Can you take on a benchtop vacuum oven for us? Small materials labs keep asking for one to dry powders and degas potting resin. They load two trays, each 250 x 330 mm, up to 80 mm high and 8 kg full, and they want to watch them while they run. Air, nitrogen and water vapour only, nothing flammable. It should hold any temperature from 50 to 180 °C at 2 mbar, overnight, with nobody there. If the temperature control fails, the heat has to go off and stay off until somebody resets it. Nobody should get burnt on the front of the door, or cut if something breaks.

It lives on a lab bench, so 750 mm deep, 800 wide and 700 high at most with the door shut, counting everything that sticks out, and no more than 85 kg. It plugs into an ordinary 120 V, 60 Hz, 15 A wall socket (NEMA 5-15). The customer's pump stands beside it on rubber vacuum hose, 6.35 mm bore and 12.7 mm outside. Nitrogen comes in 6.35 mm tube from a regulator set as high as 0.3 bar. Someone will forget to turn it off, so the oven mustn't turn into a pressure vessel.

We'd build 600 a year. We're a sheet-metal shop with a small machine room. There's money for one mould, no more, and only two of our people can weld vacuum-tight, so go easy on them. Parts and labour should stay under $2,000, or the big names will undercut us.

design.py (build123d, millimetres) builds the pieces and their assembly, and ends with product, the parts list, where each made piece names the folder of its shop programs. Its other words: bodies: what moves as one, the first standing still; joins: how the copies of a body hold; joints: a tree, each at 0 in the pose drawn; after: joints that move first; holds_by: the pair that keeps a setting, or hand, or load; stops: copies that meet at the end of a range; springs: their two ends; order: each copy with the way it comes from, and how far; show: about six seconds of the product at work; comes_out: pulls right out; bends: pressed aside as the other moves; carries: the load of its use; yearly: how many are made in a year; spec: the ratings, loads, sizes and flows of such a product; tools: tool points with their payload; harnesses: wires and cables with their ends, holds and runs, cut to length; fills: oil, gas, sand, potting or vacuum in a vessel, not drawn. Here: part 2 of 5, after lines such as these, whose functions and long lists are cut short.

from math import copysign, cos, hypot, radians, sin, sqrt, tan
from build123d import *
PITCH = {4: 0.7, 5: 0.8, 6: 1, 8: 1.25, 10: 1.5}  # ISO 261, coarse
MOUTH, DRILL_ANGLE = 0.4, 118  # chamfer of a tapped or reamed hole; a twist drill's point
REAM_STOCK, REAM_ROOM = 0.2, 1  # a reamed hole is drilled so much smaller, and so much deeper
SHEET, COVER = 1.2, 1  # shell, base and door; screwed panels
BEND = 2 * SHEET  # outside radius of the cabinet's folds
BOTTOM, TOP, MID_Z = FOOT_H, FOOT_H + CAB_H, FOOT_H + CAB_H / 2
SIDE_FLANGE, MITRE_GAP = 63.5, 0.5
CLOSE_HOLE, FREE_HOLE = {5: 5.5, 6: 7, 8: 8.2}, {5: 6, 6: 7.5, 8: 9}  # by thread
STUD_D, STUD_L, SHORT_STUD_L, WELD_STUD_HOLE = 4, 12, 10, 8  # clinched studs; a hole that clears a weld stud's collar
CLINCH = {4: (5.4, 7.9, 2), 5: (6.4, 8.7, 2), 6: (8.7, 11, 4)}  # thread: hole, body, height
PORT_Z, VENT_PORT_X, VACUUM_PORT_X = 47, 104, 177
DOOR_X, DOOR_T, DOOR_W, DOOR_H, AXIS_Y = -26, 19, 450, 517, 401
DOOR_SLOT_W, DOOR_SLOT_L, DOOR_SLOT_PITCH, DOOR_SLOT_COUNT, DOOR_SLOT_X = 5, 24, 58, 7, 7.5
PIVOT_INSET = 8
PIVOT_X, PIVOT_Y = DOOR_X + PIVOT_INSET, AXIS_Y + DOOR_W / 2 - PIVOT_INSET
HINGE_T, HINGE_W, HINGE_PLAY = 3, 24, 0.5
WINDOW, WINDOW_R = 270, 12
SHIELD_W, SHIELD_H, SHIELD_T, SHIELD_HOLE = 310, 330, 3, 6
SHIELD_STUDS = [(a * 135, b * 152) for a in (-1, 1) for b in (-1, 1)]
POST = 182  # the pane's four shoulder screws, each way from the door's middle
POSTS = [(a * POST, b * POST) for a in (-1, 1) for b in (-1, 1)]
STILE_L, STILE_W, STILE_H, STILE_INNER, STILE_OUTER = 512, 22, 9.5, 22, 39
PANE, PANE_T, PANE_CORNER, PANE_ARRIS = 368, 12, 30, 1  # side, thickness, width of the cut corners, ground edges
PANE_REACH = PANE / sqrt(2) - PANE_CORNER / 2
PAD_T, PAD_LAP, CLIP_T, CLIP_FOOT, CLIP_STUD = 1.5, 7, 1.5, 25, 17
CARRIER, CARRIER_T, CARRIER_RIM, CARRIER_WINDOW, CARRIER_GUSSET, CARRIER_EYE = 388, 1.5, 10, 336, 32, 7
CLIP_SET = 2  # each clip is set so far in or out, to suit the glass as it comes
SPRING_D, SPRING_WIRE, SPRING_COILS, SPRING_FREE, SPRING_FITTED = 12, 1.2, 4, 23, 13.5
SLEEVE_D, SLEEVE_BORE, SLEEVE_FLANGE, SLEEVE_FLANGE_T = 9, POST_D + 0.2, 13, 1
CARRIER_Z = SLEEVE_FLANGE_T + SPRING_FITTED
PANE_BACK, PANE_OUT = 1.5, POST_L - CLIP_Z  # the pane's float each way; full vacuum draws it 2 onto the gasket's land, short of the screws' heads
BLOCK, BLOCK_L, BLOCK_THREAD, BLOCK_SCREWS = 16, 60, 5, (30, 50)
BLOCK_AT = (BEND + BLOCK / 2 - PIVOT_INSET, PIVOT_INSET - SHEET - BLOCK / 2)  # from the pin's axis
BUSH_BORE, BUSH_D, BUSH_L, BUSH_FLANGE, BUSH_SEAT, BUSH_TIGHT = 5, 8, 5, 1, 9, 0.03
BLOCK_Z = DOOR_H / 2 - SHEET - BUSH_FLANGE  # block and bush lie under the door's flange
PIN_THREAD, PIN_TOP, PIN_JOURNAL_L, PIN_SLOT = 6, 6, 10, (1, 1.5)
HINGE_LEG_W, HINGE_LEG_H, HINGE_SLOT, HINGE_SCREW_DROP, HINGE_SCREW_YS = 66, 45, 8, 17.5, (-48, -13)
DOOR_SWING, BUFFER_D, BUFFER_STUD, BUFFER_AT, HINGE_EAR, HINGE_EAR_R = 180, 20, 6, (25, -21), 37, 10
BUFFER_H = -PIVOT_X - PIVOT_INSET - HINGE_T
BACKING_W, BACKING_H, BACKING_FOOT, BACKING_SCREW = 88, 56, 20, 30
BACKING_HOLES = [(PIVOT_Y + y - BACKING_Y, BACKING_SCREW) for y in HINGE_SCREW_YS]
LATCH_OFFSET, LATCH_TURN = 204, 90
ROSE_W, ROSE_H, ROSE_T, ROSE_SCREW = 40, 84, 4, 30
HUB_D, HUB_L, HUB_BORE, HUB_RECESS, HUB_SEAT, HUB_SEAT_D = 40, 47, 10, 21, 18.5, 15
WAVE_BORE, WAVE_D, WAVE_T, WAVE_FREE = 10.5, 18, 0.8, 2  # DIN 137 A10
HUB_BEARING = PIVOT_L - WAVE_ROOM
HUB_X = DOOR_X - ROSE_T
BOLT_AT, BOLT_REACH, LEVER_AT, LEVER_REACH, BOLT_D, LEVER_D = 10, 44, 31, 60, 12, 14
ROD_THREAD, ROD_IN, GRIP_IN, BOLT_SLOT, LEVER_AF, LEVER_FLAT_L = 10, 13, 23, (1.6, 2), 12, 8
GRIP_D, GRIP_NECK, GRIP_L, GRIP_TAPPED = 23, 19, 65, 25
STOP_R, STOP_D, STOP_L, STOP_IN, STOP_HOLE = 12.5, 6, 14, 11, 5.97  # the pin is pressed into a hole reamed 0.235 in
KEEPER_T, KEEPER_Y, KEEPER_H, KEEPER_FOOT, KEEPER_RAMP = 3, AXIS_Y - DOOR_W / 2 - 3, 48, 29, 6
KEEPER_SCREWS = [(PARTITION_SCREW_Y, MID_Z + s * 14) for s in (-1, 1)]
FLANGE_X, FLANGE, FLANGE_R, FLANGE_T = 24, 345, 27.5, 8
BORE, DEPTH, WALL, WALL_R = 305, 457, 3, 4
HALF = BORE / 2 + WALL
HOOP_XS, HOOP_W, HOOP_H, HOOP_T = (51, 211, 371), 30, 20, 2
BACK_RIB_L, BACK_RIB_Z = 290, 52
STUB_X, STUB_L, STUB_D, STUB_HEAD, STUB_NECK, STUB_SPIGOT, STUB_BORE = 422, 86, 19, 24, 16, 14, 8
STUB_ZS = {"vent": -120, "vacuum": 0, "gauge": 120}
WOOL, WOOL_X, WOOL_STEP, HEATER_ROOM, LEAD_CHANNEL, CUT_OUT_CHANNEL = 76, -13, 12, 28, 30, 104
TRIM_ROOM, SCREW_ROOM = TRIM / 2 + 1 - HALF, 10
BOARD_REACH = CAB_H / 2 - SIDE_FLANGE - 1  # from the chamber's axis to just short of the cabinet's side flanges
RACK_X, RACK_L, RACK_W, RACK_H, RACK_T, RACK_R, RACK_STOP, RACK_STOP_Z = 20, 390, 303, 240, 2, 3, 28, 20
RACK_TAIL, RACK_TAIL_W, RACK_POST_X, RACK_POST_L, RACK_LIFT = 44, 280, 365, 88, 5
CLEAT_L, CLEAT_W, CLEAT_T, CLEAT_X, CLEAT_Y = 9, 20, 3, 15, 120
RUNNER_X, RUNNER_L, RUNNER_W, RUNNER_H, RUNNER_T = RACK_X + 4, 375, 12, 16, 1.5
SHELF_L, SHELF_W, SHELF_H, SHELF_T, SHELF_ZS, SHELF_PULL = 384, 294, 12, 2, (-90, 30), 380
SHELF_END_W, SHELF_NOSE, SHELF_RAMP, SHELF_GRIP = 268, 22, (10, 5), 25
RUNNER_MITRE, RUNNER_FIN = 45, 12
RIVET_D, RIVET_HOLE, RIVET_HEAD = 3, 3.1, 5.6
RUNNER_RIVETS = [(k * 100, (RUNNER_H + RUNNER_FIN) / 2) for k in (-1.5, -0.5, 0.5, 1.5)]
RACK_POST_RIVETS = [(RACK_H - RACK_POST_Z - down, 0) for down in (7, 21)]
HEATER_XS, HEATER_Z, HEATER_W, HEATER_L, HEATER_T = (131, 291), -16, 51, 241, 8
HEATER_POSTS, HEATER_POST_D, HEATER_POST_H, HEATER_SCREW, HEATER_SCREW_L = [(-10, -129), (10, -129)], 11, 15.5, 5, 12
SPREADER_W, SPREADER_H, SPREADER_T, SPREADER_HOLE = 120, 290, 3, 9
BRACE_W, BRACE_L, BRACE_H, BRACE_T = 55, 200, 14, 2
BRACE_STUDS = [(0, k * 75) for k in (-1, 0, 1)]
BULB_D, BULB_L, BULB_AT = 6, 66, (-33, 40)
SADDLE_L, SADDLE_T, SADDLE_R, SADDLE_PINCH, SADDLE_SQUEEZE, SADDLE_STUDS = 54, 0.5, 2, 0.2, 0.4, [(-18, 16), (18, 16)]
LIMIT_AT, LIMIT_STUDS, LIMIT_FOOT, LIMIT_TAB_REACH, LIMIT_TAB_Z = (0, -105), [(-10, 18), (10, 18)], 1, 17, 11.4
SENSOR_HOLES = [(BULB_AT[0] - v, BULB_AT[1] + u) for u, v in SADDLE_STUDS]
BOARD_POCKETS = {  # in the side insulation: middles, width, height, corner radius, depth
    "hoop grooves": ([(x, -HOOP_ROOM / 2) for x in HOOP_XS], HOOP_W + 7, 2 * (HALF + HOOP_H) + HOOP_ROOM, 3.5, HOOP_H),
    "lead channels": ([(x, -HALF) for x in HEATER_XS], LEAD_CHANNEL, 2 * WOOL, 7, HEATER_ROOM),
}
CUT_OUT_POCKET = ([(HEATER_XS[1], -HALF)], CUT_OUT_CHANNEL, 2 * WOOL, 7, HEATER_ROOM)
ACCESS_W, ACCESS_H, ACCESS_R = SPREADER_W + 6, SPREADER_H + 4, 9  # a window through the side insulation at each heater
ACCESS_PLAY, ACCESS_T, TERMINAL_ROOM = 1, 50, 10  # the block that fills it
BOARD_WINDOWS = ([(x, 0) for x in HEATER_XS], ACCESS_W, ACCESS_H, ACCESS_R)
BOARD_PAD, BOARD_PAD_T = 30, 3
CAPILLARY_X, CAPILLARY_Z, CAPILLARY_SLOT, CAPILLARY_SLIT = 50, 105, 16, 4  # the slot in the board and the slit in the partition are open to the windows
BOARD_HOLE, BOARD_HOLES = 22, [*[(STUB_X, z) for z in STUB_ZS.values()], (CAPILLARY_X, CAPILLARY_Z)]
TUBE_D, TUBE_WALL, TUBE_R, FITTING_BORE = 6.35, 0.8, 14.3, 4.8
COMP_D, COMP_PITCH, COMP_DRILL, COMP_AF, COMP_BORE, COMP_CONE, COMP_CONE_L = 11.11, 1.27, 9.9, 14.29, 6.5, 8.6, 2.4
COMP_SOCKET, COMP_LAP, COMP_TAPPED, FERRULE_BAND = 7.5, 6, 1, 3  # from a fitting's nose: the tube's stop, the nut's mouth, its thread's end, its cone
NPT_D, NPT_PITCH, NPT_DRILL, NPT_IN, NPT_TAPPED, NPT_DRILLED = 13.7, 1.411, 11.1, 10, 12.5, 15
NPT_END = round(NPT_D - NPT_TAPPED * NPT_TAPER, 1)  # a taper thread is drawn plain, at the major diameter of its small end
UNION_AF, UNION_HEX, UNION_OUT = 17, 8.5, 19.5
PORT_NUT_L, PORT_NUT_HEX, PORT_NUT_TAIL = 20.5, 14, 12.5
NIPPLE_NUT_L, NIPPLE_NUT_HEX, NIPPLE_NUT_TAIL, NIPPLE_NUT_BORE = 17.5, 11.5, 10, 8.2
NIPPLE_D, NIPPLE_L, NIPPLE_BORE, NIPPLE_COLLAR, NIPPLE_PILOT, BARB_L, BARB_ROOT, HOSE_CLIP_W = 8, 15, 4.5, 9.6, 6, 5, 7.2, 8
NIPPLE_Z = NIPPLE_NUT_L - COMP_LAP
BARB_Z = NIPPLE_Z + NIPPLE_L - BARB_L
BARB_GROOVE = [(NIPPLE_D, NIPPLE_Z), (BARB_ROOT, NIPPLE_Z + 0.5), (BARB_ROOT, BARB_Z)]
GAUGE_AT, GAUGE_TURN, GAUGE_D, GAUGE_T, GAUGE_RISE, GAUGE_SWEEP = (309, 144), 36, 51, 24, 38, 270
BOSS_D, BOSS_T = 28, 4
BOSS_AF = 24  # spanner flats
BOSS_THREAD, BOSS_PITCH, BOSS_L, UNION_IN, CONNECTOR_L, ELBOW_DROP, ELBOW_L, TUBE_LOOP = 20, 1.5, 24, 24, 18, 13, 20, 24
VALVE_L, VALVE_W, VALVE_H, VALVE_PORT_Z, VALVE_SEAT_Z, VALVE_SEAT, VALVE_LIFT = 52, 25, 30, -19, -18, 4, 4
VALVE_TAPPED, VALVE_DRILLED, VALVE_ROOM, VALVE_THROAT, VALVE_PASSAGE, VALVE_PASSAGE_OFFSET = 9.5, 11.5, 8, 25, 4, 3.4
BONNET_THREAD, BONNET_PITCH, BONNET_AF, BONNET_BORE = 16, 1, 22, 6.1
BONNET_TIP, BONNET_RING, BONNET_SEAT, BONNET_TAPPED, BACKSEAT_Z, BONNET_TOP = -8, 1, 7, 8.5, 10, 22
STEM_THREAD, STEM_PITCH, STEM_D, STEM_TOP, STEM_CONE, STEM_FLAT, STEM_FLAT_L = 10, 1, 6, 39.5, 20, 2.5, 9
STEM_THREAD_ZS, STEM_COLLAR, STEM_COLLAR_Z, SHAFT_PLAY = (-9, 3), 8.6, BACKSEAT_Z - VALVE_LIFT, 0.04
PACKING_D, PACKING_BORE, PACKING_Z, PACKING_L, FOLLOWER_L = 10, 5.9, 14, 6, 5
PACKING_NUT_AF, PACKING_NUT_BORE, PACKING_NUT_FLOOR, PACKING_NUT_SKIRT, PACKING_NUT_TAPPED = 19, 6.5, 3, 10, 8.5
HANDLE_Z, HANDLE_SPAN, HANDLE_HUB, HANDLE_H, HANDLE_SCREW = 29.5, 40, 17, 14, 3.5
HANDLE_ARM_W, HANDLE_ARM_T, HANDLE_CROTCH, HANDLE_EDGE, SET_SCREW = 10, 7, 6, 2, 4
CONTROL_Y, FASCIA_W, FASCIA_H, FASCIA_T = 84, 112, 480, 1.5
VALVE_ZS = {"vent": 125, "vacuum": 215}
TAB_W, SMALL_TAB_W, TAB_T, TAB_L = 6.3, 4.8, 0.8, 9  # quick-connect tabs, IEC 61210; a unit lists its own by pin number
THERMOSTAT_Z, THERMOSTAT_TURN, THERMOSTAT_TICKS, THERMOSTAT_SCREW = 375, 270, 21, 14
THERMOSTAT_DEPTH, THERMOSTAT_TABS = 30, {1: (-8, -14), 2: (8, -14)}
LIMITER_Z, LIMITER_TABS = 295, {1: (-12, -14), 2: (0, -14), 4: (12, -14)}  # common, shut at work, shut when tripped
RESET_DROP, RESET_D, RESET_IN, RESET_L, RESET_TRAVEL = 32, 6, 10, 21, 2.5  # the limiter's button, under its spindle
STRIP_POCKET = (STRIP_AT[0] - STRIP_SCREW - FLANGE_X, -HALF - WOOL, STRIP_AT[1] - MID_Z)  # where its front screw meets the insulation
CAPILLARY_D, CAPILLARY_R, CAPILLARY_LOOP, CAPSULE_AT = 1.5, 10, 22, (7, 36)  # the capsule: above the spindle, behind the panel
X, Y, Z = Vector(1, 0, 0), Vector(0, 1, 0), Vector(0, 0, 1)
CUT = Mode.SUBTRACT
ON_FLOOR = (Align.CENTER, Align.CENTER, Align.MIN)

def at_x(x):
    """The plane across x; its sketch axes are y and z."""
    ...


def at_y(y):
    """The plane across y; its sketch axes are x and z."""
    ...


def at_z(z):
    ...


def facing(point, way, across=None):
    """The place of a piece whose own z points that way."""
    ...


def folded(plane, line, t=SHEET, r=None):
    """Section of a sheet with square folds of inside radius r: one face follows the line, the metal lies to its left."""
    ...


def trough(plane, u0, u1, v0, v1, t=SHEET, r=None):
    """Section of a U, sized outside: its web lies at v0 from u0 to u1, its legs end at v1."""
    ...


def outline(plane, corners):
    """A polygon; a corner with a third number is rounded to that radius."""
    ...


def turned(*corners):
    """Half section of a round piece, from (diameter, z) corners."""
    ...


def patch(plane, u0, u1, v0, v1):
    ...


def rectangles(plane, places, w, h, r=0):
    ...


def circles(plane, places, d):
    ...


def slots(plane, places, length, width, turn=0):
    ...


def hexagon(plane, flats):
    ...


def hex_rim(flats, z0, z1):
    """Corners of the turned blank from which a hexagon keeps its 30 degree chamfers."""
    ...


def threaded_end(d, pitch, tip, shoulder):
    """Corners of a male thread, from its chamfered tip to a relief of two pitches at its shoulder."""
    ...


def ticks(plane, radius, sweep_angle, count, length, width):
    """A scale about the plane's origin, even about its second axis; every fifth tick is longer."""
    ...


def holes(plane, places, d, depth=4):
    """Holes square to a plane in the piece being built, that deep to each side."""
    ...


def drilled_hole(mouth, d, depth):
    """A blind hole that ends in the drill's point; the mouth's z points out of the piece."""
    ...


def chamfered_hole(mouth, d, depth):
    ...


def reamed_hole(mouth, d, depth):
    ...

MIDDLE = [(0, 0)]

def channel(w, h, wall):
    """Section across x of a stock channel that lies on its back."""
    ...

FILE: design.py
def make_back_insulation():
    """Stands on the supports behind the chamber, clear of the panel screws' points. Its channel takes the limit thermostat and its leads."""
    face = at_x(DEPTH + WALL)
    with BuildPart() as part:
        extrude(rectangles(face, MIDDLE, 2 * (HALF + WOOL - SCREW_ROOM), 2 * (HALF + WOOL)), WOOL, X)
        extrude(rectangles(face, [(0, -BACK_RIB_Z), (0, BACK_RIB_Z)], BACK_RIB_L, HOOP_W), HOOP_H, X, mode=CUT)
        extrude(patch(face, -CUT_OUT_CHANNEL / 2, CUT_OUT_CHANNEL / 2, -HALF - WOOL, -BACK_RIB_Z), HOOP_H, X, mode=CUT)
    return part.part


def side_insulation(s, top):
    """Bio-soluble silicate fibre board, which bears the heaters' temperature; s is 1 on the far side.

    After routing it is vacuumed and sealed with a silica coat, so that no face sheds fibre or dust.
    It hangs on the hoops. The leads go down its two channels, and the heaters are changed through its windows.
    """
    face, out = at_y(s * HALF), Y * s
    with BuildPart() as part:
        extrude(patch(face, WOOL_X, DEPTH + WALL, -BOARD_REACH, top), WOOL, out)
        extrude(patch(face, WOOL_X, WOOL_STEP, -BOARD_REACH, top), TRIM_ROOM, out, mode=CUT)
        for *shape, depth in BOARD_POCKETS.values():
            extrude(rectangles(face, *shape), depth, out, mode=CUT)
        extrude(rectangles(face, *BOARD_WINDOWS), WOOL, out, mode=CUT)
    return part.part


def make_far_insulation():
    """It ends under the panel's upper screws. Its rear channel is wider, for the link's leads."""
    with BuildPart() as part:
        add(side_insulation(1, BOARD_REACH))
        extrude(rectangles(at_y(HALF), *CUT_OUT_POCKET[:-1]), HEATER_ROOM, Y, mode=CUT)
    return part.part


def make_board_pad():
    """Stuck inside the far panel and squeezed by 0.5, it keeps the far board on its hoops."""
    with BuildPart() as part:
        Box(BOARD_PAD, BOARD_PAD, BOARD_PAD_T, align=ON_FLOOR)
    return part.part


def make_heater_insulation():
    """Lies in a window of the side insulation, between the heater's brace and the cover. Its rebate clears the terminals."""
    with BuildPart() as part:
        extrude(rectangles(at_z(0), MIDDLE, ACCESS_W - ACCESS_PLAY, ACCESS_H - ACCESS_PLAY, ACCESS_R), ACCESS_T)
        extrude(patch(at_z(0), -ACCESS_W, ACCESS_W, -ACCESS_H, -BRACE_L / 2), TERMINAL_ROOM, mode=CUT)
    return part.part


def make_near_insulation():
    """Stubs and capillaries pass through it; a blind hole clears the point of the terminal block's screw."""
    face = at_y(-HALF)
    with BuildPart() as part:
        add(side_insulation(-1, HALF + WOOL))
        holes(face, BOARD_HOLES, BOARD_HOLE, WOOL)
        extrude(patch(face, CAPILLARY_X, HEATER_XS[1], CAPILLARY_Z - CAPILLARY_SLOT / 2, CAPILLARY_Z + CAPILLARY_SLOT / 2), WOOL, -Y, mode=CUT)
        drilled_hole(facing(STRIP_POCKET, -Y), SCREW_ROOM, SCREW_ROOM)
    return part.part


def rack_sheet():
    """Stands on the chamber's floor and lifts out. Its anodised sides take up the walls' radiation; its rear flanges stop the shelves.

    The tail meets the chamber's back before a side can cover the ports.
    """
    half, fold = RACK_W / 2, RACK_R + RACK_T
    with BuildPart() as part:
        extrude(trough(at_x(0), -half, half, 0, RACK_H, RACK_T, RACK_R), RACK_L - fold - RACK_T, X)
        stop = extrude(folded(at_z(RACK_STOP_Z), [(RACK_L - RACK_STOP, -half), (RACK_L, -half), (RACK_L, RACK_STOP - half)], RACK_T, RACK_R), RACK_H - RACK_STOP_Z, Z, mode=Mode.PRIVATE)
        add(stop)
        mirror(stop, at_y(0))
        extrude(rectangles(at_z(0), [(RACK_L, 0)], 2 * RACK_TAIL, RACK_TAIL_W, 10), RACK_T)
    return part.part


def make_shelf_rack():
    """Runners and posts are riveted on after anodising. The rivets' heads lie flush, so that the sides stay close to the heated walls."""
    with BuildPart() as part:
        add(rack_sheet())
        with Locations(*RIVET_SEATS):
            CounterSinkHole(RIVET_HOLE / 2, RIVET_HEAD / 2, RACK_T, 90)
    return part.part


def make_rack_post():
    """Meets the chamber's roof before a loaded shelf, drawn out, can tip the rack."""
    with BuildPart() as part:
        extrude(channel(RUNNER_H, RUNNER_W, RUNNER_T), RACK_POST_L / 2, both=True)
        holes(at_z(0), RACK_POST_RIVETS, RIVET_HOLE)
    return part.part


def make_rack_cleat():
    """Keeps the rack in when a shelf is drawn; the rack is lifted over it."""
    with BuildPart() as part:
        extrude(rectangles(at_z(0), MIDDLE, CLEAT_L, CLEAT_W, 2), CLEAT_T)
    return part.part


def make_shelf_runner():
    """An extruded channel with a fin, which keeps the rivets out of the track.

    Its ends are mitred: the lower flange stands out, and the shelf is laid on it before it enters.
    """
    half, h, top = RUNNER_L / 2, RUNNER_H / 2, RUNNER_H / 2 + RUNNER_FIN
    back = (h + top) * tan(radians(RUNNER_MITRE))
    with BuildPart() as part:
        extrude(channel(RUNNER_H, RUNNER_W, RUNNER_T), half, both=True)
        extrude(patch(at_z(0), -half, half, h, top), RUNNER_T)
        extrude(outline(at_z(0), [(-half, -h), (half, -h), (half - back, top), (back - half, top)]), RUNNER_W, Z, mode=Mode.INTERSECT)
        holes(at_z(0), RUNNER_RIVETS, RIVET_HOLE)
    return part.part


def make_shelf():
    """Fingers hook behind its front, which is folded down. Its tapered rear end and ramped sides find the runners."""
    x, y, end, fold = SHELF_L / 2, SHELF_W / 2, SHELF_END_W / 2, 2 * SHELF_T
    side, ear, (run, drop) = x - SHELF_NOSE, x - SHELF_NOSE + SHELF_T, SHELF_RAMP
    with BuildPart() as part:
        extrude(trough(at_x(fold - x), -y, y, 0, SHELF_H, SHELF_T), x - fold + side, X)
        extrude(outline(at_y(0), [(side, SHELF_H - drop), (side, SHELF_H), (side - run, SHELF_H)]), y, both=True, mode=CUT)
        extrude(folded(at_y(0), [(SHELF_T - x, -SHELF_GRIP), (SHELF_T - x, 0), (x, 0), (x, SHELF_H)], SHELF_T), end, both=True)
        extrude(outline(at_z(0), [(ear, -y), (ear + 2, -y), (x - fold, -end), (x - fold, end), (ear + 2, y), (ear, y)]), SHELF_T, Z)
    return part.part


def make_thermometer():
    """Bimetal dial on a foot; the dial faces -x."""
    face = Plane((-7, 0, 32), x_dir=-Y, z_dir=-X)
    with BuildPart() as part:
        Box(30, 44, 1.5, align=ON_FLOOR)
        Box(6, 16, 10, align=ON_FLOOR)
        extrude(circles(face, MIDDLE, 51), 14, X)
        extrude(circles(face, MIDDLE, 46), 1.5, X, mode=CUT)
        extrude(ticks(face.offset(-1.5), 21.5, 270, 26, 2.5, 0.5), 0.3, X, mode=CUT)
        extrude(outline(face.offset(-1.5), [(4, 2), (2, 4), (-14, -14)]), 1, -X)
    return part.part


# ---------------------------------------------------------------- heating: z points away from the wall, y up

def make_heat_spreader():
    with BuildPart() as part:
        extrude(rectangles(at_z(0), MIDDLE, SPREADER_W, SPREADER_H, 4), SPREADER_T)
        holes(at_z(0), BRACE_STUDS + SENSOR_HOLES, SPREADER_HOLE)
    return part.part


def make_strip_heater():
    """Its two terminal screws stand on ceramic posts at the unheated lower end."""
    with BuildPart() as part:
        extrude(rectangles(at_y(HEATER_Z), [(0, HEATER_T / 2)], HEATER_W, HEATER_T, 2), HEATER_L / 2, both=True)
        extrude(circles(at_z(HEATER_T), HEATER_POSTS, HEATER_POST_D), HEATER_POST_H - HEATER_T)
        extrude(circles(at_z(HEATER_POST_H), HEATER_POSTS, HEATER_SCREW), HEATER_SCREW_L)
        holes(at_z(0), BRACE_STUDS, WELD_STUD_HOLE, HEATER_T)
    return part.part


def make_heater_brace():
    with BuildPart() as part:
        extrude(trough(at_y(0), -BRACE_W / 2, BRACE_W / 2, 0, BRACE_H, BRACE_T), BRACE_L / 2, both=True)
        holes(at_z(0), BRACE_STUDS, CLOSE_HOLE[6])
    return part.part


def make_bulb_bracket():
    """Spring clip, drawn free, that presses a 6 mm bulb or sleeved link against the hot face."""
    high, r = BULB_D - SADDLE_SQUEEZE, (BULB_D - SADDLE_PINCH) / 2
    with BuildPart() as part:
        extrude(folded(at_x(0), [(-r, 1), (-r, high), (r, high), (r, 0), (SADDLE_STUDS[0][1] + 9, 0)], SADDLE_T, SADDLE_R), SADDLE_L / 2, both=True)
        holes(at_z(0), SADDLE_STUDS, WELD_STUD_HOLE)
    return part.part


def make_bulb():
    with BuildPart() as part:
        extrude(circles(at_x(0), [(0, BULB_D / 2)], BULB_D), BULB_L / 2, both=True)
        chamfer(part.edges().filter_by(GeomType.CIRCLE), 1.5)
    return part.part


def make_limit_thermostat():
    with BuildPart() as part:
        extrude(rectangles(at_z(0), [(0, 8)], 34, 34, 6), LIMIT_FOOT)
        Cylinder(8, 13, align=ON_FLOOR)
        extrude(rectangles(at_z(LIMIT_TAB_Z), MIDDLE, 2 * LIMIT_TAB_REACH, TAB_W), TAB_T / 2, both=True)
        holes(at_z(0), LIMIT_STUDS, WELD_STUD_HOLE)
    return part.part


# ---------------------------------------------------------------- door

def make_door_frame():
    """A pan with a window; air enters by the slots below and leaves by those above. Its flanges run unbroken past the hinge pins."""
    w, h = DOOR_W / 2, DOOR_H / 2
    with BuildPart() as part:
        extrude(folded(at_z(0), [(DOOR_T, w), (0, w), (0, -w), (DOOR_T, -w)]), h - BEND, both=True)
        extrude(folded(at_y(0), [(DOOR_T, h), (0, h), (0, -h), (DOOR_T, -h)]), w - BEND, both=True)
        for y in (-w, w - SHEET):
            extrude(patch(at_y(y), BEND + MITRE_GAP, DOOR_T, SHEET + MITRE_GAP - h, h - SHEET - MITRE_GAP), SHEET, Y)
        for z in (-h, h - SHEET):
            extrude(patch(at_z(z), BEND + MITRE_GAP, DOOR_T, -w, w), SHEET, Z)
            holes(at_z(z + SHEET / 2), [(PIVOT_INSET, w - PIVOT_INSET)], FREE_HOLE[5], SHEET)
            with BuildSketch(at_z(z)):
                with Locations((DOOR_SLOT_X, 0)), GridLocations(0, DOOR_SLOT_PITCH, 1, DOOR_SLOT_COUNT):
                    RectangleRounded(DOOR_SLOT_W, DOOR_SLOT_L, 0.6)
            extrude(amount=SHEET, mode=CUT)
        # Window and holes
        extrude(rectangles(at_x(0), MIDDLE, WINDOW, WINDOW, WINDOW_R), SHEET, X, mode=CUT)
        holes(at_x(0), SHIELD_STUDS, STUD_D)
        holes(at_x(0), [(-LATCH_OFFSET, 0)], FREE_HOLE[8])
        holes(at_x(0), [(-LATCH_OFFSET, s * ROSE_SCREW) for s in (-1, 1)], FREE_HOLE[5])
        holes(at_y(w), [(BEND + BLOCK / 2, s * (BLOCK_Z - z)) for s in (-1, 1) for z in BLOCK_SCREWS], FREE_HOLE[5])
    return part.part


def make_door_stile():
    """Hat section inside the door: it carries two pane posts and backs the skin at the buffers; its wide brim backs the latch or the hinge blocks."""
    half, under = STILE_W / 2 - SHEET, STILE_H - SHEET
    with BuildPart() as part:
        extrude(folded(at_y(0), [(-STILE_INNER, 0), (-half, 0), (-half, under), (half, under), (half, 0), (STILE_OUTER, 0)]), STILE_L / 2, both=True)
        holes(at_z(STILE_H), [(0, -POST), (0, POST)], CLINCH[5][0])
        holes(at_z(0), [(LATCH_OFFSET - POST, 0)], FREE_HOLE[8])
        holes(at_z(0), [(LATCH_OFFSET - POST, s * ROSE_SCREW) for s in (-1, 1)], FREE_HOLE[5])
    return part.part


def make_safety_shield():
    with BuildPart() as part:
        extrude(rectangles(at_z(0), MIDDLE, SHIELD_W, SHIELD_H, 8), SHIELD_T)
        holes(at_z(0), SHIELD_STUDS, SHIELD_HOLE)
    return part.part


def make_sealing_pane():
    with BuildPart() as part:
        with BuildSketch() as sketch:
            Rectangle(PANE, PANE)
            chamfer(sketch.vertices(), PANE_CORNER / sqrt(2))
        extrude(amount=PANE_T)
        chamfer(part.edges().filter_by(Plane.XY), PANE_ARRIS)
    return part.part


def make_pane_pad():
    """Silicone edge channel on a cut corner of the pane; x points away from the pane's middle."""
    section = [(-PAD_LAP, 0), (-PAD_LAP, -PAD_T), (PAD_T, -PAD_T, CLIP_T), (PAD_T, PANE_T + PAD_T, CLIP_T), (-PAD_LAP, PANE_T + PAD_T),
               (-PAD_LAP, PANE_T), (0, PANE_T), (0, 0)]
    with BuildPart() as part:
        extrude(outline(at_y(0), section), PANE_CORNER / 2, both=True)
    return part.part


def make_pane_clip():
    """Grips a padded corner of the pane; a stud in its foot bolts it to the carrier. The glass ends at x = 0."""
    jaw = CLIP_T + PANE_T + 2 * PAD_T - 0.2
    with BuildPart() as part:
        extrude(folded(at_y(0), [(-PAD_LAP, jaw), (PAD_T, jaw), (PAD_T, CLIP_T), (-CLIP_FOOT, CLIP_T)], CLIP_T), PANE_CORNER / 2, both=True)
        holes(at_z(0), [(-CLIP_STUD, 0)], STUD_D)
    return part.part


def make_pane_carrier():
    """One stiff frame takes the four springs' push to the clips, so that its eyes stay square on the posts and slide freely."""
    half, flat = CARRIER / 2, CARRIER / 2 - 2 * CARRIER_T
    with BuildPart() as part:
        for plane in (at_x(0), at_y(0)):
            extrude(trough(plane, -half, half, CARRIER_T, CARRIER_T - CARRIER_RIM, CARRIER_T), flat, both=True)
        with BuildSketch() as openings:
            Rectangle(CARRIER_WINDOW, CARRIER_WINDOW)
            chamfer(openings.vertices(), CARRIER_GUSSET)
            with PolarLocations(PANE_REACH - CLIP_STUD, 4, 45):
                SlotCenterToCenter(2 * CLIP_SET, STUD_D + 0.5)
        extrude(amount=CARRIER_T, mode=CUT)
        holes(at_z(0), POSTS, CARRIER_EYE)
    return part.part


def make_pane_spring():
    with BuildPart() as part:
        Cylinder(SPRING_D / 2, SPRING_FITTED, align=ON_FLOOR)
        Hole(SPRING_D / 2 - SPRING_WIRE)
    return part.part


def make_spring_sleeve():
    """Guides the spring, which stands on its flange, and stops the pane's way back."""
    top = CARRIER_Z - PANE_BACK
    with BuildPart() as part:
        revolve(turned((SLEEVE_BORE, 0), (SLEEVE_FLANGE, 0), (SLEEVE_FLANGE, SLEEVE_FLANGE_T), (SLEEVE_D, SLEEVE_FLANGE_T), (SLEEVE_D, top - 0.4),
                       (SLEEVE_D - 0.8, top), (SLEEVE_BORE, top)))
    return part.part


def make_upper_hinge():
    """Bracket on the cabinet's front, about the pin's axis. Its slots set the door's height, and its ear carries the buffer."""
    back, y1 = -PIVOT_X, PIVOT_INSET
    with BuildPart() as part:
        extrude(folded(at_y(y1), [(back, -HINGE_LEG_H), (back, 0), (-PIVOT_INSET, 0)], HINGE_T), HINGE_W, -Y)
        fillet(part.edges().filter_by(Axis.Z).group_by(Axis.X)[0], 3)
        extrude(patch(at_x(back), y1 - HINGE_LEG_W, HINGE_EAR, -HINGE_LEG_H, -3 * HINGE_T), HINGE_T, -X)
        fillet(part.edges().filter_by(Axis.X).group_by(Axis.Y)[-1], HINGE_EAR_R)
        holes(at_x(back), [BUFFER_AT], BUFFER_STUD)
        extrude(slots(at_x(back), [(y, -HINGE_SCREW_DROP) for y in HINGE_SCREW_YS], HINGE_SLOT, CLOSE_HOLE[5], 90), HINGE_T, -X, mode=CUT)
        holes(at_z(0), MIDDLE, PIN_THREAD)
    return part.part


def make_lower_hinge():
    with BuildPart() as part:
        add(make_upper_hinge())
        mirror(about=at_z(0), mode=Mode.REPLACE)
    return part.part


def make_hinge_backing():
    """Tapped angle behind the shell's front: it leads a hinge's pull into the top or the floor."""
    with BuildPart() as part:
        extrude(folded(at_y(0), [(0, BACKING_H), (0, 0), (BACKING_FOOT, 0)], HINGE_T), BACKING_W / 2, both=True)
        holes(at_x(0), BACKING_HOLES, BLOCK_THREAD)
    return part.part


def make_upper_hinge_block():
    """Fills the door's corner and holds the bush, about the pin's axis."""
    x, y = BLOCK_AT
    with BuildPart() as part:
        extrude(rectangles(at_z(0), [BLOCK_AT], BLOCK, BLOCK), BLOCK_L, -Z)
        reamed_hole(at_z(0), BUSH_D, BUSH_SEAT)
        for z in BLOCK_SCREWS:
            chamfered_hole(facing((x, y + BLOCK / 2, -z), Y), BLOCK_THREAD, BLOCK)
    return part.part


def make_lower_hinge_block():
    with BuildPart() as part:
        add(make_upper_hinge_block())
        mirror(about=at_z(0), mode=Mode.REPLACE)
    return part.part


def make_hinge_bush():
    with BuildPart() as part:
        revolve(turned((BUSH_BORE, -BUSH_L), (BUSH_D + BUSH_TIGHT, -BUSH_L), (BUSH_D + BUSH_TIGHT, 0), (11, 0), (11, BUSH_FLANGE), (BUSH_BORE, BUSH_FLANGE)))
    return part.part


def make_door_buffer():
    with BuildPart() as part:
        revolve(turned((0, -BUFFER_STUD), (BUFFER_STUD, -BUFFER_STUD), (BUFFER_STUD, 0), (BUFFER_D, 0), (BUFFER_D, BUFFER_H, 1), (0, BUFFER_H)))
    return part.part


def driver_slot(z, width, depth):
    extrude(rectangles(at_z(z), MIDDLE, width, 2 * BOLT_D), depth, -Z, mode=CUT)


def make_hinge_pin():
    """Hardened and tempered. It screws through the bracket (M6) by its slot, and is locked by a dome nut."""
    journal, tip = BUSH_BORE - 0.1, -HINGE_T - PIN_JOURNAL_L
    with BuildPart() as part:
        revolve(turned((0, tip), (journal - 1, tip), (journal, tip + 0.5), (journal, -HINGE_T), (PIN_THREAD, 0.5 - HINGE_T),
                       (PIN_THREAD, PIN_TOP - 0.7), (PIN_THREAD - 1.4, PIN_TOP), (0, PIN_TOP)))
        driver_slot(PIN_TOP, *PIN_SLOT)
    return part.part


# The latch's pieces have z out of the door, x toward the keeper and y up.

def make_latch_plate():
    """Its arc slot ends the handle's quarter turn."""
    with BuildPart() as part:
        with BuildSketch():
            SlotOverall(ROSE_H, ROSE_W, rotation=90)
            SlotArc(Edge.make_circle(STOP_R, start_angle=91 - LATCH_TURN / 2, end_angle=89 + LATCH_TURN / 2), STOP_D + 0.4, mode=CUT)
        extrude(amount=ROSE_T)
        holes(at_z(0), MIDDLE, CLOSE_HOLE[8])
        holes(at_z(0), [(0, -ROSE_SCREW), (0, ROSE_SCREW)], CLOSE_HOLE[5])
    return part.part


STOP_AT = (-STOP_R * sin(radians(LATCH_TURN / 2)), STOP_R * cos(radians(LATCH_TURN / 2)))
HUB_SEATS = {"bolt": Plane((HUB_SEAT, 0, BOLT_AT), x_dir=Z, z_dir=X), "lever": Plane((0, -HUB_SEAT, LEVER_AT), x_dir=Z, z_dir=-Y)}


def make_latch_hub():
    """Turns on the shoulder screw, whose head and wave washer lie in the recess."""
    with BuildPart() as part:
        revolve(turned((HUB_BORE, MOUTH), (HUB_BORE + 2 * MOUTH, 0), (HUB_D - 1, 0), (HUB_D, 0.5), (HUB_D, HUB_L - 2), (HUB_D - 4, HUB_L),
                       (HUB_RECESS + 2 * MOUTH, HUB_L), (HUB_RECESS, HUB_L - MOUTH), (HUB_RECESS, HUB_BEARING), (HUB_BORE, HUB_BEARING)))
        for seat in HUB_SEATS.values():
            extrude(circles(seat, MIDDLE, HUB_SEAT_D), 3, mode=CUT)
            chamfered_hole(seat, ROD_THREAD, HUB_SEAT)
        reamed_hole(facing(STOP_AT, -Z), STOP_HOLE, STOP_IN)
    return part.part


def make_wave_washer():
    """Drawn free; the pivot screw's head presses its crown down, with about 220 N."""
    rise, half = WAVE_FREE - WAVE_T, WAVE_D / 2
    radius = (half ** 2 + rise ** 2) / (2 * rise)
    with BuildPart() as part:
        with BuildSketch(at_y(0)), Locations((0, rise - radius)):
            Circle(radius + WAVE_T)
            Circle(radius, mode=CUT)
        extrude(amount=WAVE_D, both=True)
        Cylinder(half, 4 * WAVE_FREE, mode=Mode.INTERSECT)
        Hole(WAVE_BORE / 2)
    return part.part


def make_latch_bolt():
    """Rides up the keeper's ramp; M10 into the hub, with thread lock."""
    end = BOLT_REACH - HUB_SEAT
    with BuildPart() as part:
        revolve(turned((0, -ROD_IN), *threaded_end(ROD_THREAD, PITCH[ROD_THREAD], -ROD_IN, 0), (BOLT_D, 0), (BOLT_D, end - 1.5), (BOLT_D - 3, end), (0, end)))
        driver_slot(end, *BOLT_SLOT)
    return part.part


def make_latch_lever():
    """M10 at both ends, with thread lock. It is tightened by its flats to 8 N m, so that the shoulder on the hub takes the bending."""
    end, screw = LEVER_REACH - HUB_SEAT, (ROD_THREAD, PITCH[ROD_THREAD])
    with BuildPart() as part:
        revolve(turned((0, -ROD_IN), *threaded_end(*screw, -ROD_IN, 0), (LEVER_D, 0), (LEVER_D, end),
                       *reversed(threaded_end(*screw, end + GRIP_IN, end)), (0, end + GRIP_IN)))
        for s in (-1, 1):
            extrude(patch(at_z(end), -LEVER_D, LEVER_D, s * LEVER_AF / 2, s * LEVER_D), LEVER_FLAT_L, -Z, mode=CUT)
    return part.part


def make_latch_grip():
    with BuildPart() as part:
        revolve(turned((ROD_THREAD, 0), (GRIP_NECK, 0), (GRIP_D, GRIP_L, 9), (0, GRIP_L), (0, GRIP_TAPPED), (ROD_THREAD, GRIP_TAPPED)))
    return part.part


def make_latch_keeper():
    """A hook on the cabinet's front: the ramp draws the door in, and the bolt comes to rest on a flat."""
    flank, h = HUB_X - BOLT_AT - BOLT_D / 2, KEEPER_H / 2
    tip, roof = flank - 13, BOLT_D / 2 + 1
    with BuildPart() as part:
        extrude(folded(at_z(0), [(0, -KEEPER_FOOT), (0, 0), (tip, 0)], KEEPER_T, 4), h, both=True)
        fillet(part.edges().filter_by(Axis.Y).group_by(Axis.X)[0], 5)
        throat = [(flank - KEEPER_RAMP, -h), (flank + BOLT_D + 3, -h), (flank + BOLT_D + 3, roof, 5), (flank, roof, 5), (flank, -5, 10)]
        extrude(outline(at_y(0), throat), KEEPER_T, -Y, mode=CUT)
        holes(at_x(0), [(y - KEEPER_Y, z - MID_Z) for y, z in KEEPER_SCREWS], CLOSE_HOLE[5])
    return part.part


# ---------------------------------------------------------------- plumbing

def compression_bore(nose, way=1):
    """Corners inside a male compression end, from its nose down the cone to the tube's stop."""
    return [(d, nose - way * z) for d, z in ((COMP_CONE, 0), (COMP_BORE, COMP_CONE_L), (COMP_BORE, COMP_SOCKET), (FITTING_BORE, COMP_SOCKET))]


def compression_end(nose):
    return [(COMP_D, nose - 0.7), (COMP_D - 1.4, nose), *compression_bore(nose)]


def nut_thread():
    """Corners of a compression nut's bore, from its floor to its mouth; the fitting's nose is at z = 0."""
    return [(COMP_DRILL, FERRULE_BAND), (COMP_DRILL, COMP_TAPPED), (COMP_D, COMP_TAPPED), (COMP_D, MOUTH - COMP_LAP), (COMP_D + 2 * MOUTH, -COMP_LAP)]


def ferrule_seat(end):
    """Corners of that bore from the nut's tail to its floor."""
    return [(COMP_BORE, end), (COMP_BORE, FERRULE_BAND + COMP_CONE_L), (COMP_CONE, FERRULE_BAND)]


def make_ferrule():
    end = FERRULE_BAND + COMP_CONE_L
    with BuildPart() as part:
        revolve(turned((TUBE_D, -COMP_CONE_L), (COMP_BORE, -COMP_CONE_L), (COMP_CONE, 0), (COMP_CONE, FERRULE_BAND), (COMP_BORE, end), (TUBE_D, end)))
    return part.part

def make_tube_nut():
    with BuildPart() as part:
        revolve(turned(*hex_rim(COMP_AF, -COMP_LAP, 7), *ferrule_seat(7), *nut_thread()))
        extrude(hexagon(at_z(0), COMP_AF), 30, both=True, mode=Mode.INTERSECT)
    return part.part


def make_tube_connector():
    with BuildPart() as part:
        revolve(turned((9, -NPT_IN), (NPT_END, -NPT_IN), (NPT_END, 0), (NPT_D, 2), (NPT_D, 3), *hex_rim(COMP_AF, 3, 9), (COMP_D, 9),
                       *compression_end(CONNECTOR_L), (FITTING_BORE, 4 - NPT_IN)))
        extrude(hexagon(at_z(0), COMP_AF), 30, both=True, mode=Mode.INTERSECT)
    return part.part


def make_tube_elbow():
    """The tube leaves along z; the pipe thread points along y."""
    with BuildPart() as part:
        Box(15, 15, 15)
        chamfer(part.edges(), 0.5)
        revolve(turned((FITTING_BORE, 7), (COMP_D, 7), *compression_end(ELBOW_L)))
        extrude(circles(at_y(0), MIDDLE, NPT_END), ELBOW_DROP + NPT_IN, Y)
        extrude(circles(at_y(-3.5), MIDDLE, 7), ELBOW_DROP + NPT_IN + 3.5, Y, mode=CUT)
        extrude(circles(at_z(0), MIDDLE, FITTING_BORE), 8, Z, mode=CUT)
    return part.part


def make_bulkhead_union():
    """Compression end each side of the rail, for 1/4 in tube."""
    with BuildPart() as part:
        revolve(turned(*reversed(compression_bore(-UNION_IN, -1)), *threaded_end(COMP_D, COMP_PITCH, -UNION_IN, 0), *hex_rim(UNION_AF, 0, UNION_HEX),
                       *reversed(threaded_end(COMP_D, COMP_PITCH, UNION_OUT, UNION_HEX)), *compression_bore(UNION_OUT)))
        extrude(hexagon(at_z(0), UNION_AF), 30, both=True, mode=Mode.INTERSECT)
    return part.part


def long_nut(length, hex_l, tail, bore):
    """Long compression nut, whose tail steadies what it holds."""
    hex_end, end = hex_l - COMP_LAP, length - COMP_LAP
    with BuildPart() as part:
        revolve(turned(*hex_rim(COMP_AF, -COMP_LAP, hex_end), (tail, hex_end), (tail, end - 0.5), (tail - 1, end), *bore, *nut_thread()))
        extrude(hexagon(at_z(0), COMP_AF), 30, both=True, mode=Mode.INTERSECT)
    return part.part


def make_port_nut():
    end = PORT_NUT_L - COMP_LAP
    return long_nut(PORT_NUT_L, PORT_NUT_HEX, PORT_NUT_TAIL, [(COMP_BORE + 2 * MOUTH, end), *ferrule_seat(end - MOUTH)])


def make_nipple_nut():
    return long_nut(NIPPLE_NUT_L, NIPPLE_NUT_HEX, NIPPLE_NUT_TAIL, [(NIPPLE_NUT_BORE, NIPPLE_Z), (NIPPLE_NUT_BORE, FERRULE_BAND)])


def make_hose_nipple():
    """For rubber vacuum hose of 1/4 in bore and 1/2 in outside. The nut passes over the barb, and draws the cone into the union by the collar."""
    end = NIPPLE_Z + NIPPLE_L
    with BuildPart() as part:
        revolve(turned((NIPPLE_BORE, -NIPPLE_PILOT), (TUBE_D - 0.6, -NIPPLE_PILOT), (TUBE_D, 0.3 - NIPPLE_PILOT), (TUBE_D, -COMP_CONE_L - 0.5), (COMP_BORE, -COMP_CONE_L),
                       (COMP_CONE, 0), (NIPPLE_COLLAR, 1), (NIPPLE_COLLAR, FERRULE_BAND), (NIPPLE_D, FERRULE_BAND),
                       *BARB_GROOVE, (NIPPLE_D, BARB_Z), (NIPPLE_D, BARB_Z + 1), (TUBE_D, end), (NIPPLE_BORE, end)))
    return part.part


def make_hose_clip():
    """Its screw stands along y."""
    x, z = 7.5, HOSE_CLIP_W / 2
    with BuildPart() as part:
        Cylinder(BARB_ROOT / 2 + 0.6, HOSE_CLIP_W, align=ON_FLOOR)
        extrude(patch(at_z(0), 3, 10, -2, 4), HOSE_CLIP_W, Z)
        Hole(BARB_ROOT / 2)
        extrude(hexagon(Plane((x, 4, z), x_dir=X, z_dir=Y), 7), 4)
        extrude(circles(at_y(0), [(x, z)], 3), 4, -Y)
        holes(at_y(8), [(x, z)], 3.5, 1.5)
    return part.part


def make_valve_body():
    """The -x port opens under the seat and leads to the chamber, so a shut valve keeps its packing out of the vacuum."""
    with BuildPart() as part:
        extrude(rectangles(at_z(0), MIDDLE, VALVE_L, VALVE_W), VALVE_H, -Z)
        chamfered_hole(at_z(0), BONNET_THREAD, VALVE_TAPPED)
        for d, depth in ((BONNET_THREAD - BONNET_PITCH, VALVE_DRILLED), (VALVE_ROOM, -VALVE_SEAT_Z), (VALVE_SEAT, VALVE_THROAT)):
            holes(at_z(0), MIDDLE, d, depth)
        drilled_hole(at_z(0), VALVE_SEAT - REAM_STOCK, VALVE_THROAT + REAM_ROOM)
        for s in (-1, 1):
            port = facing((s * VALVE_L / 2, 0, VALVE_PORT_Z), X * s, Z * s)
            chamfered_hole(port, NPT_END, NPT_TAPPED)
            holes(port, MIDDLE, NPT_DRILL, NPT_DRILLED)
            drilled_hole(port * Pos(VALVE_PASSAGE_OFFSET, 0), VALVE_PASSAGE, VALVE_L / 2)
    return part.part


def make_valve_bonnet():
    """Screws into the body on a copper ring, carries the stem's thread and packing, and mounts the valve in the panel."""
    with BuildPart() as part:
        revolve(turned((BONNET_BORE, BONNET_TIP), *threaded_end(BONNET_THREAD, BONNET_PITCH, BONNET_TIP, BONNET_RING), *hex_rim(BONNET_AF, BONNET_RING, BONNET_SEAT),
                       *reversed(threaded_end(BONNET_THREAD, BONNET_PITCH, BONNET_TOP, BONNET_SEAT)),
                       (PACKING_D + 1, BONNET_TOP), (PACKING_D, BONNET_TOP - 0.8), (PACKING_D, PACKING_Z), (BONNET_BORE, PACKING_Z)))
        extrude(hexagon(at_z(0), BONNET_AF), 40, both=True, mode=Mode.INTERSECT)
        holes(at_z(BONNET_TIP), MIDDLE, STEM_THREAD - STEM_PITCH, BACKSEAT_Z - BONNET_TIP)
        chamfered_hole(facing(Z * BONNET_TIP, -Z), STEM_THREAD, BONNET_TAPPED - BONNET_TIP)
    return part.part


def make_valve_stem():
    """Drawn shut, its cone on the seat. Open, its collar meets the bonnet, so it can't be screwed out."""
    flare, (start, end) = 2 * tan(radians(STEM_CONE)), STEM_THREAD_ZS
    needle, flank, shank = VALVE_SEAT + 2 * flare, (STEM_THREAD - STEM_COLLAR) / 2, STEM_D - SHAFT_PLAY
    with BuildPart() as part:
        revolve(turned((0, VALVE_SEAT_Z - 3), (VALVE_SEAT - 3 * flare, VALVE_SEAT_Z - 3), (needle, VALVE_SEAT_Z + 2), (needle, start), (STEM_COLLAR, start),
                       (STEM_THREAD, start + flank), (STEM_THREAD, end - flank), (STEM_COLLAR, end), (STEM_COLLAR, STEM_COLLAR_Z),
                       (shank, STEM_COLLAR_Z), (shank, STEM_TOP - 1), (shank - 1, STEM_TOP), (0, STEM_TOP)))
        extrude(patch(at_y(STEM_FLAT), -3, 3, STEM_TOP - STEM_FLAT_L, STEM_TOP), 1, Y, mode=CUT)
    return part.part


def make_valve_packing():
    """PTFE ring, drawn as the nut squeezes it onto the stem."""
    with BuildPart() as part:
        Cylinder(PACKING_D / 2, PACKING_L, align=ON_FLOOR)
        chamfer(part.edges().filter_by(GeomType.CIRCLE), 0.3)
        Hole(PACKING_BORE / 2)
    return part.part


def make_packing_follower():
    with BuildPart() as part:
        Cylinder((PACKING_D - 0.1) / 2, FOLLOWER_L, align=ON_FLOOR)
        chamfer(part.edges().filter_by(GeomType.CIRCLE), 0.3)
        Hole(BONNET_BORE / 2)
    return part.part


def make_packing_nut():
    """Its floor, at z = 0, bears on the follower."""
    with BuildPart() as part:
        revolve(turned((PACKING_NUT_BORE, -PACKING_NUT_SKIRT), *hex_rim(PACKING_NUT_AF, -PACKING_NUT_SKIRT, PACKING_NUT_FLOOR), (PACKING_NUT_BORE, PACKING_NUT_FLOOR)))
        extrude(hexagon(at_z(0), PACKING_NUT_AF), 20, both=True, mode=Mode.INTERSECT)
        holes(at_z(-PACKING_NUT_SKIRT), MIDDLE, BONNET_THREAD - BONNET_PITCH, PACKING_NUT_SKIRT)
        chamfered_hole(facing(Z * -PACKING_NUT_SKIRT, -Z), BONNET_THREAD, PACKING_NUT_TAPPED)
    return part.part


def make_valve_handle():
    """Cross handle; an M4 set screw bears on the stem's flat."""
    with BuildPart() as part:
        with BuildSketch(at_z(HANDLE_H)) as cross:
            for turn in (45, 135):
                SlotOverall(HANDLE_SPAN, HANDLE_ARM_W, rotation=turn)
            fillet(cross.vertices().sort_by_distance((0, 0, 0))[:4], HANDLE_CROTCH)
        extrude(amount=-HANDLE_ARM_T)
        fillet(part.edges().group_by(Axis.Z)[-1], HANDLE_EDGE)
        Cylinder(HANDLE_HUB / 2, HANDLE_H - HANDLE_ARM_T, align=ON_FLOOR)
        reamed_hole(facing((0, 0, 0), -Z), STEM_D, STEM_TOP - HANDLE_Z)
        extrude(circles(at_y(0), [(0, HANDLE_SCREW)], SET_SCREW), HANDLE_HUB, Y, mode=CUT)
    return part.part


def make_gauge_boss():
    """Bulkhead in the top; each end takes a 1/4 NPT stem. A spanner on its head holds it while nut, elbow or gauge is tightened."""
    with BuildPart() as part:
        revolve(turned((0, -BOSS_L), *threaded_end(BOSS_THREAD, BOSS_PITCH, -BOSS_L, 0), (BOSS_D, 0), (BOSS_D, BOSS_T - 0.5), (BOSS_D - 1, BOSS_T), (0, BOSS_T)))
        for s in (-1, 1):
            extrude(patch(at_z(0), -BOSS_D, BOSS_D, s * BOSS_AF / 2, s * BOSS_D), BOSS_T, Z, mode=CUT)
        Hole(NPT_DRILL / 2)
        for mouth in (at_z(BOSS_T), facing(Z * -BOSS_L, -Z)):
            chamfered_hole(mouth, NPT_END, NPT_TAPPED)
    return part.part


# The gauge's pieces have z out of the dial and y up; the stem's axis lies in z = 0.
DIAL_Z = GAUGE_T / 2 - 4.5
SOCKET_END = BOSS_T - GAUGE_RISE - NPT_IN


def make_gauge_case():
    front, inside = GAUGE_T / 2, GAUGE_D - 4
    with BuildPart() as part:
        revolve(turned((0, -front), (GAUGE_D, -front, 1.5), (GAUGE_D, front, 0.8), (inside, front), (inside, 1.5 - front), (0, 1.5 - front)))
        extrude(rectangles(at_y(-15), MIDDLE, 14, 14), 15, -Y, mode=CUT)
    return part.part


def make_gauge_socket():
    """Socket with its 1/4 NPT stem, Bourdon tube, link and movement."""
    with BuildPart() as part:
        extrude(rectangles(at_y(-13), MIDDLE, 14, 14), GAUGE_RISE - BOSS_T - 15, -Y)
        extrude(circles(at_y(SOCKET_END), MIDDLE, NPT_END), NPT_IN + 3, Y)
        with BuildSketch():
            SlotArc(Edge.make_circle(19, start_angle=-10, end_angle=255), 2.2)
        extrude(amount=4, both=True)
        extrude(patch(at_z(0), -5, 5, -14, 4), 4, both=True)
        extrude(patch(at_z(0), 4, 19, -4, -2.5), 0.4, both=True)
        holes(at_y(SOCKET_END), MIDDLE, 3, 28)
        holes(at_z(4), MIDDLE, 1.6, 7)
    return part.part


def make_gauge_dial():
    with BuildPart() as part:
        extrude(circles(at_z(7), MIDDLE, GAUGE_D - 4), DIAL_Z - 7)
        extrude(ticks(at_z(DIAL_Z), GAUGE_D / 2 - 3.5, GAUGE_SWEEP, 31, 2.2, 0.5), 0.3, -Z, mode=CUT)
        holes(at_z(DIAL_Z), MIDDLE, 3)
    return part.part


def make_gauge_window():
    with BuildPart() as part:
        extrude(circles(at_z(GAUGE_T / 2 - 0.7), MIDDLE, GAUGE_D - 4), 1.3, -Z)
    return part.part


def make_gauge_pointer():
    """It points along y."""
    with BuildPart() as part:
        with BuildSketch(at_z(DIAL_Z + 0.8)):
            Polygon((-1.3, -9), (1.3, -9), (0.4, 20), (-0.4, 20), align=None)
            Circle(3.2)
            with Locations((0, -8)):
                Circle(2.6)
        extrude(amount=0.6)
        extrude(circles(at_z(-3), MIDDLE, 1.5), DIAL_Z + 4)
    return part.part


# Each tube is a U between two fittings whose noses look the same way: (nose, nose, that way).
VALVE_X = SHEET + BONNET_SEAT
STUB_Y = AXIS_Y - HALF - STUB_L
STUB_NOSES = {k: Vector(FLANGE_X + STUB_X, STUB_Y - CONNECTOR_L, MID_Z + z) for k, z in STUB_ZS.items()}
VALVE_NOSES = {(k, s): Vector(VALVE_X - VALVE_PORT_Z, CONTROL_Y + s * (VALVE_L / 2 + CONNECTOR_L), z) for k, z in VALVE_ZS.items() for s in (-1, 1)}
ELBOW_AT = Vector(*GAUGE_AT, TOP - BOSS_L - ELBOW_DROP)
TUBES = {
    "Vent port tube": (VALVE_NOSES["vent", 1], Vector(VENT_PORT_X, UNION_IN, PORT_Z), Y),
    "Vacuum port tube": (VALVE_NOSES["vacuum", 1], Vector(VACUUM_PORT_X, UNION_IN, PORT_Z), Y),
    "Gauge tube": (ELBOW_AT - Y * ELBOW_L, STUB_NOSES["gauge"], -Y),
    "Vent chamber tube": (VALVE_NOSES["vent", -1], STUB_NOSES["vent"], -Y),
    "Vacuum chamber tube": (VALVE_NOSES["vacuum", -1], STUB_NOSES["vacuum"], -Y),
}


def tube_sizes(name):
    """First leg, span and second leg, on the centre line."""
    a, b, way = TUBES[name]
    leg = TUBE_LOOP + COMP_SOCKET
    return leg, hypot(b.X - a.X, b.Z - a.Z), leg + (a - b).dot(way)


def tube_place(name):
    a, b, way = TUBES[name]
    return facing(a + way * TUBE_LOOP, -way, Vector(b.X - a.X, 0, b.Z - a.Z))


def bent_tube(name):
    first, span, second = tube_sizes(name)
    with BuildPart() as part:
        with BuildLine(Plane.XZ):
            FilletPolyline((0, first), (0, 0), (span, 0), (span, second), radius=TUBE_R)
        with BuildSketch(at_z(first)):
            Circle(TUBE_D / 2)
            Circle(TUBE_D / 2 - TUBE_WALL, mode=CUT)
        sweep()
    return part.part


def make_vent_port_tube():
    return bent_tube("Vent port tube")


def make_vacuum_port_tube():
    return bent_tube("Vacuum port tube")


def make_gauge_tube():
    return bent_tube("Gauge tube")


def make_vent_chamber_tube():
    return bent_tube("Vent chamber tube")


def make_vacuum_chamber_tube():
    return bent_tube("Vacuum chamber tube")


# ---------------------------------------------------------------- electrics: z points out of the panel, y up

def thermostat_case(tabs):
    """Hydraulic thermostat: switch case with 6.3 tabs behind, and the diaphragm capsule."""
    with BuildPart() as part:
        extrude(rectangles(at_z(0), MIDDLE, 38, 44, 3), THERMOSTAT_DEPTH, -Z)
        extrude(circles(at_z(0), [(0, CAPSULE_AT[0])], 24), CAPSULE_AT[1], -Z)
        extrude(rectangles(at_z(-THERMOSTAT_DEPTH), tabs.values(), TAB_W, TAB_T), TAB_L, -Z)
        holes(at_z(0), [(-THERMOSTAT_SCREW, 0), (THERMOSTAT_SCREW, 0)], 4, 8)
        holes(at_z(0), MIDDLE, STEM_D + 0.05, 15)
    return part.part


def make_thermostat():
    return thermostat_case(THERMOSTAT_TABS)


def make_safety_limiter():
    """Its changeover contact latches when it trips, or when its capillary breaks; the button under the spindle resets it."""
    with BuildPart() as part:
        add(thermostat_case(LIMITER_TABS))
        extrude(patch(at_z(0), -10, 10, -RESET_DROP - 8, -20), 24, -Z)
        holes(at_z(0), [(0, -RESET_DROP)], RESET_D + 0.1, RESET_IN + RESET_TRAVEL)
    return part.part


def capillary(*corners):
    with BuildPart() as part:
        with BuildLine() as path:
            FilletPolyline(*corners, radius=CAPILLARY_R)
        with BuildSketch(Plane(path.line @ 0, z_dir=path.line % 0)):
            Circle(CAPILLARY_D / 2)
        sweep()
    return part.part
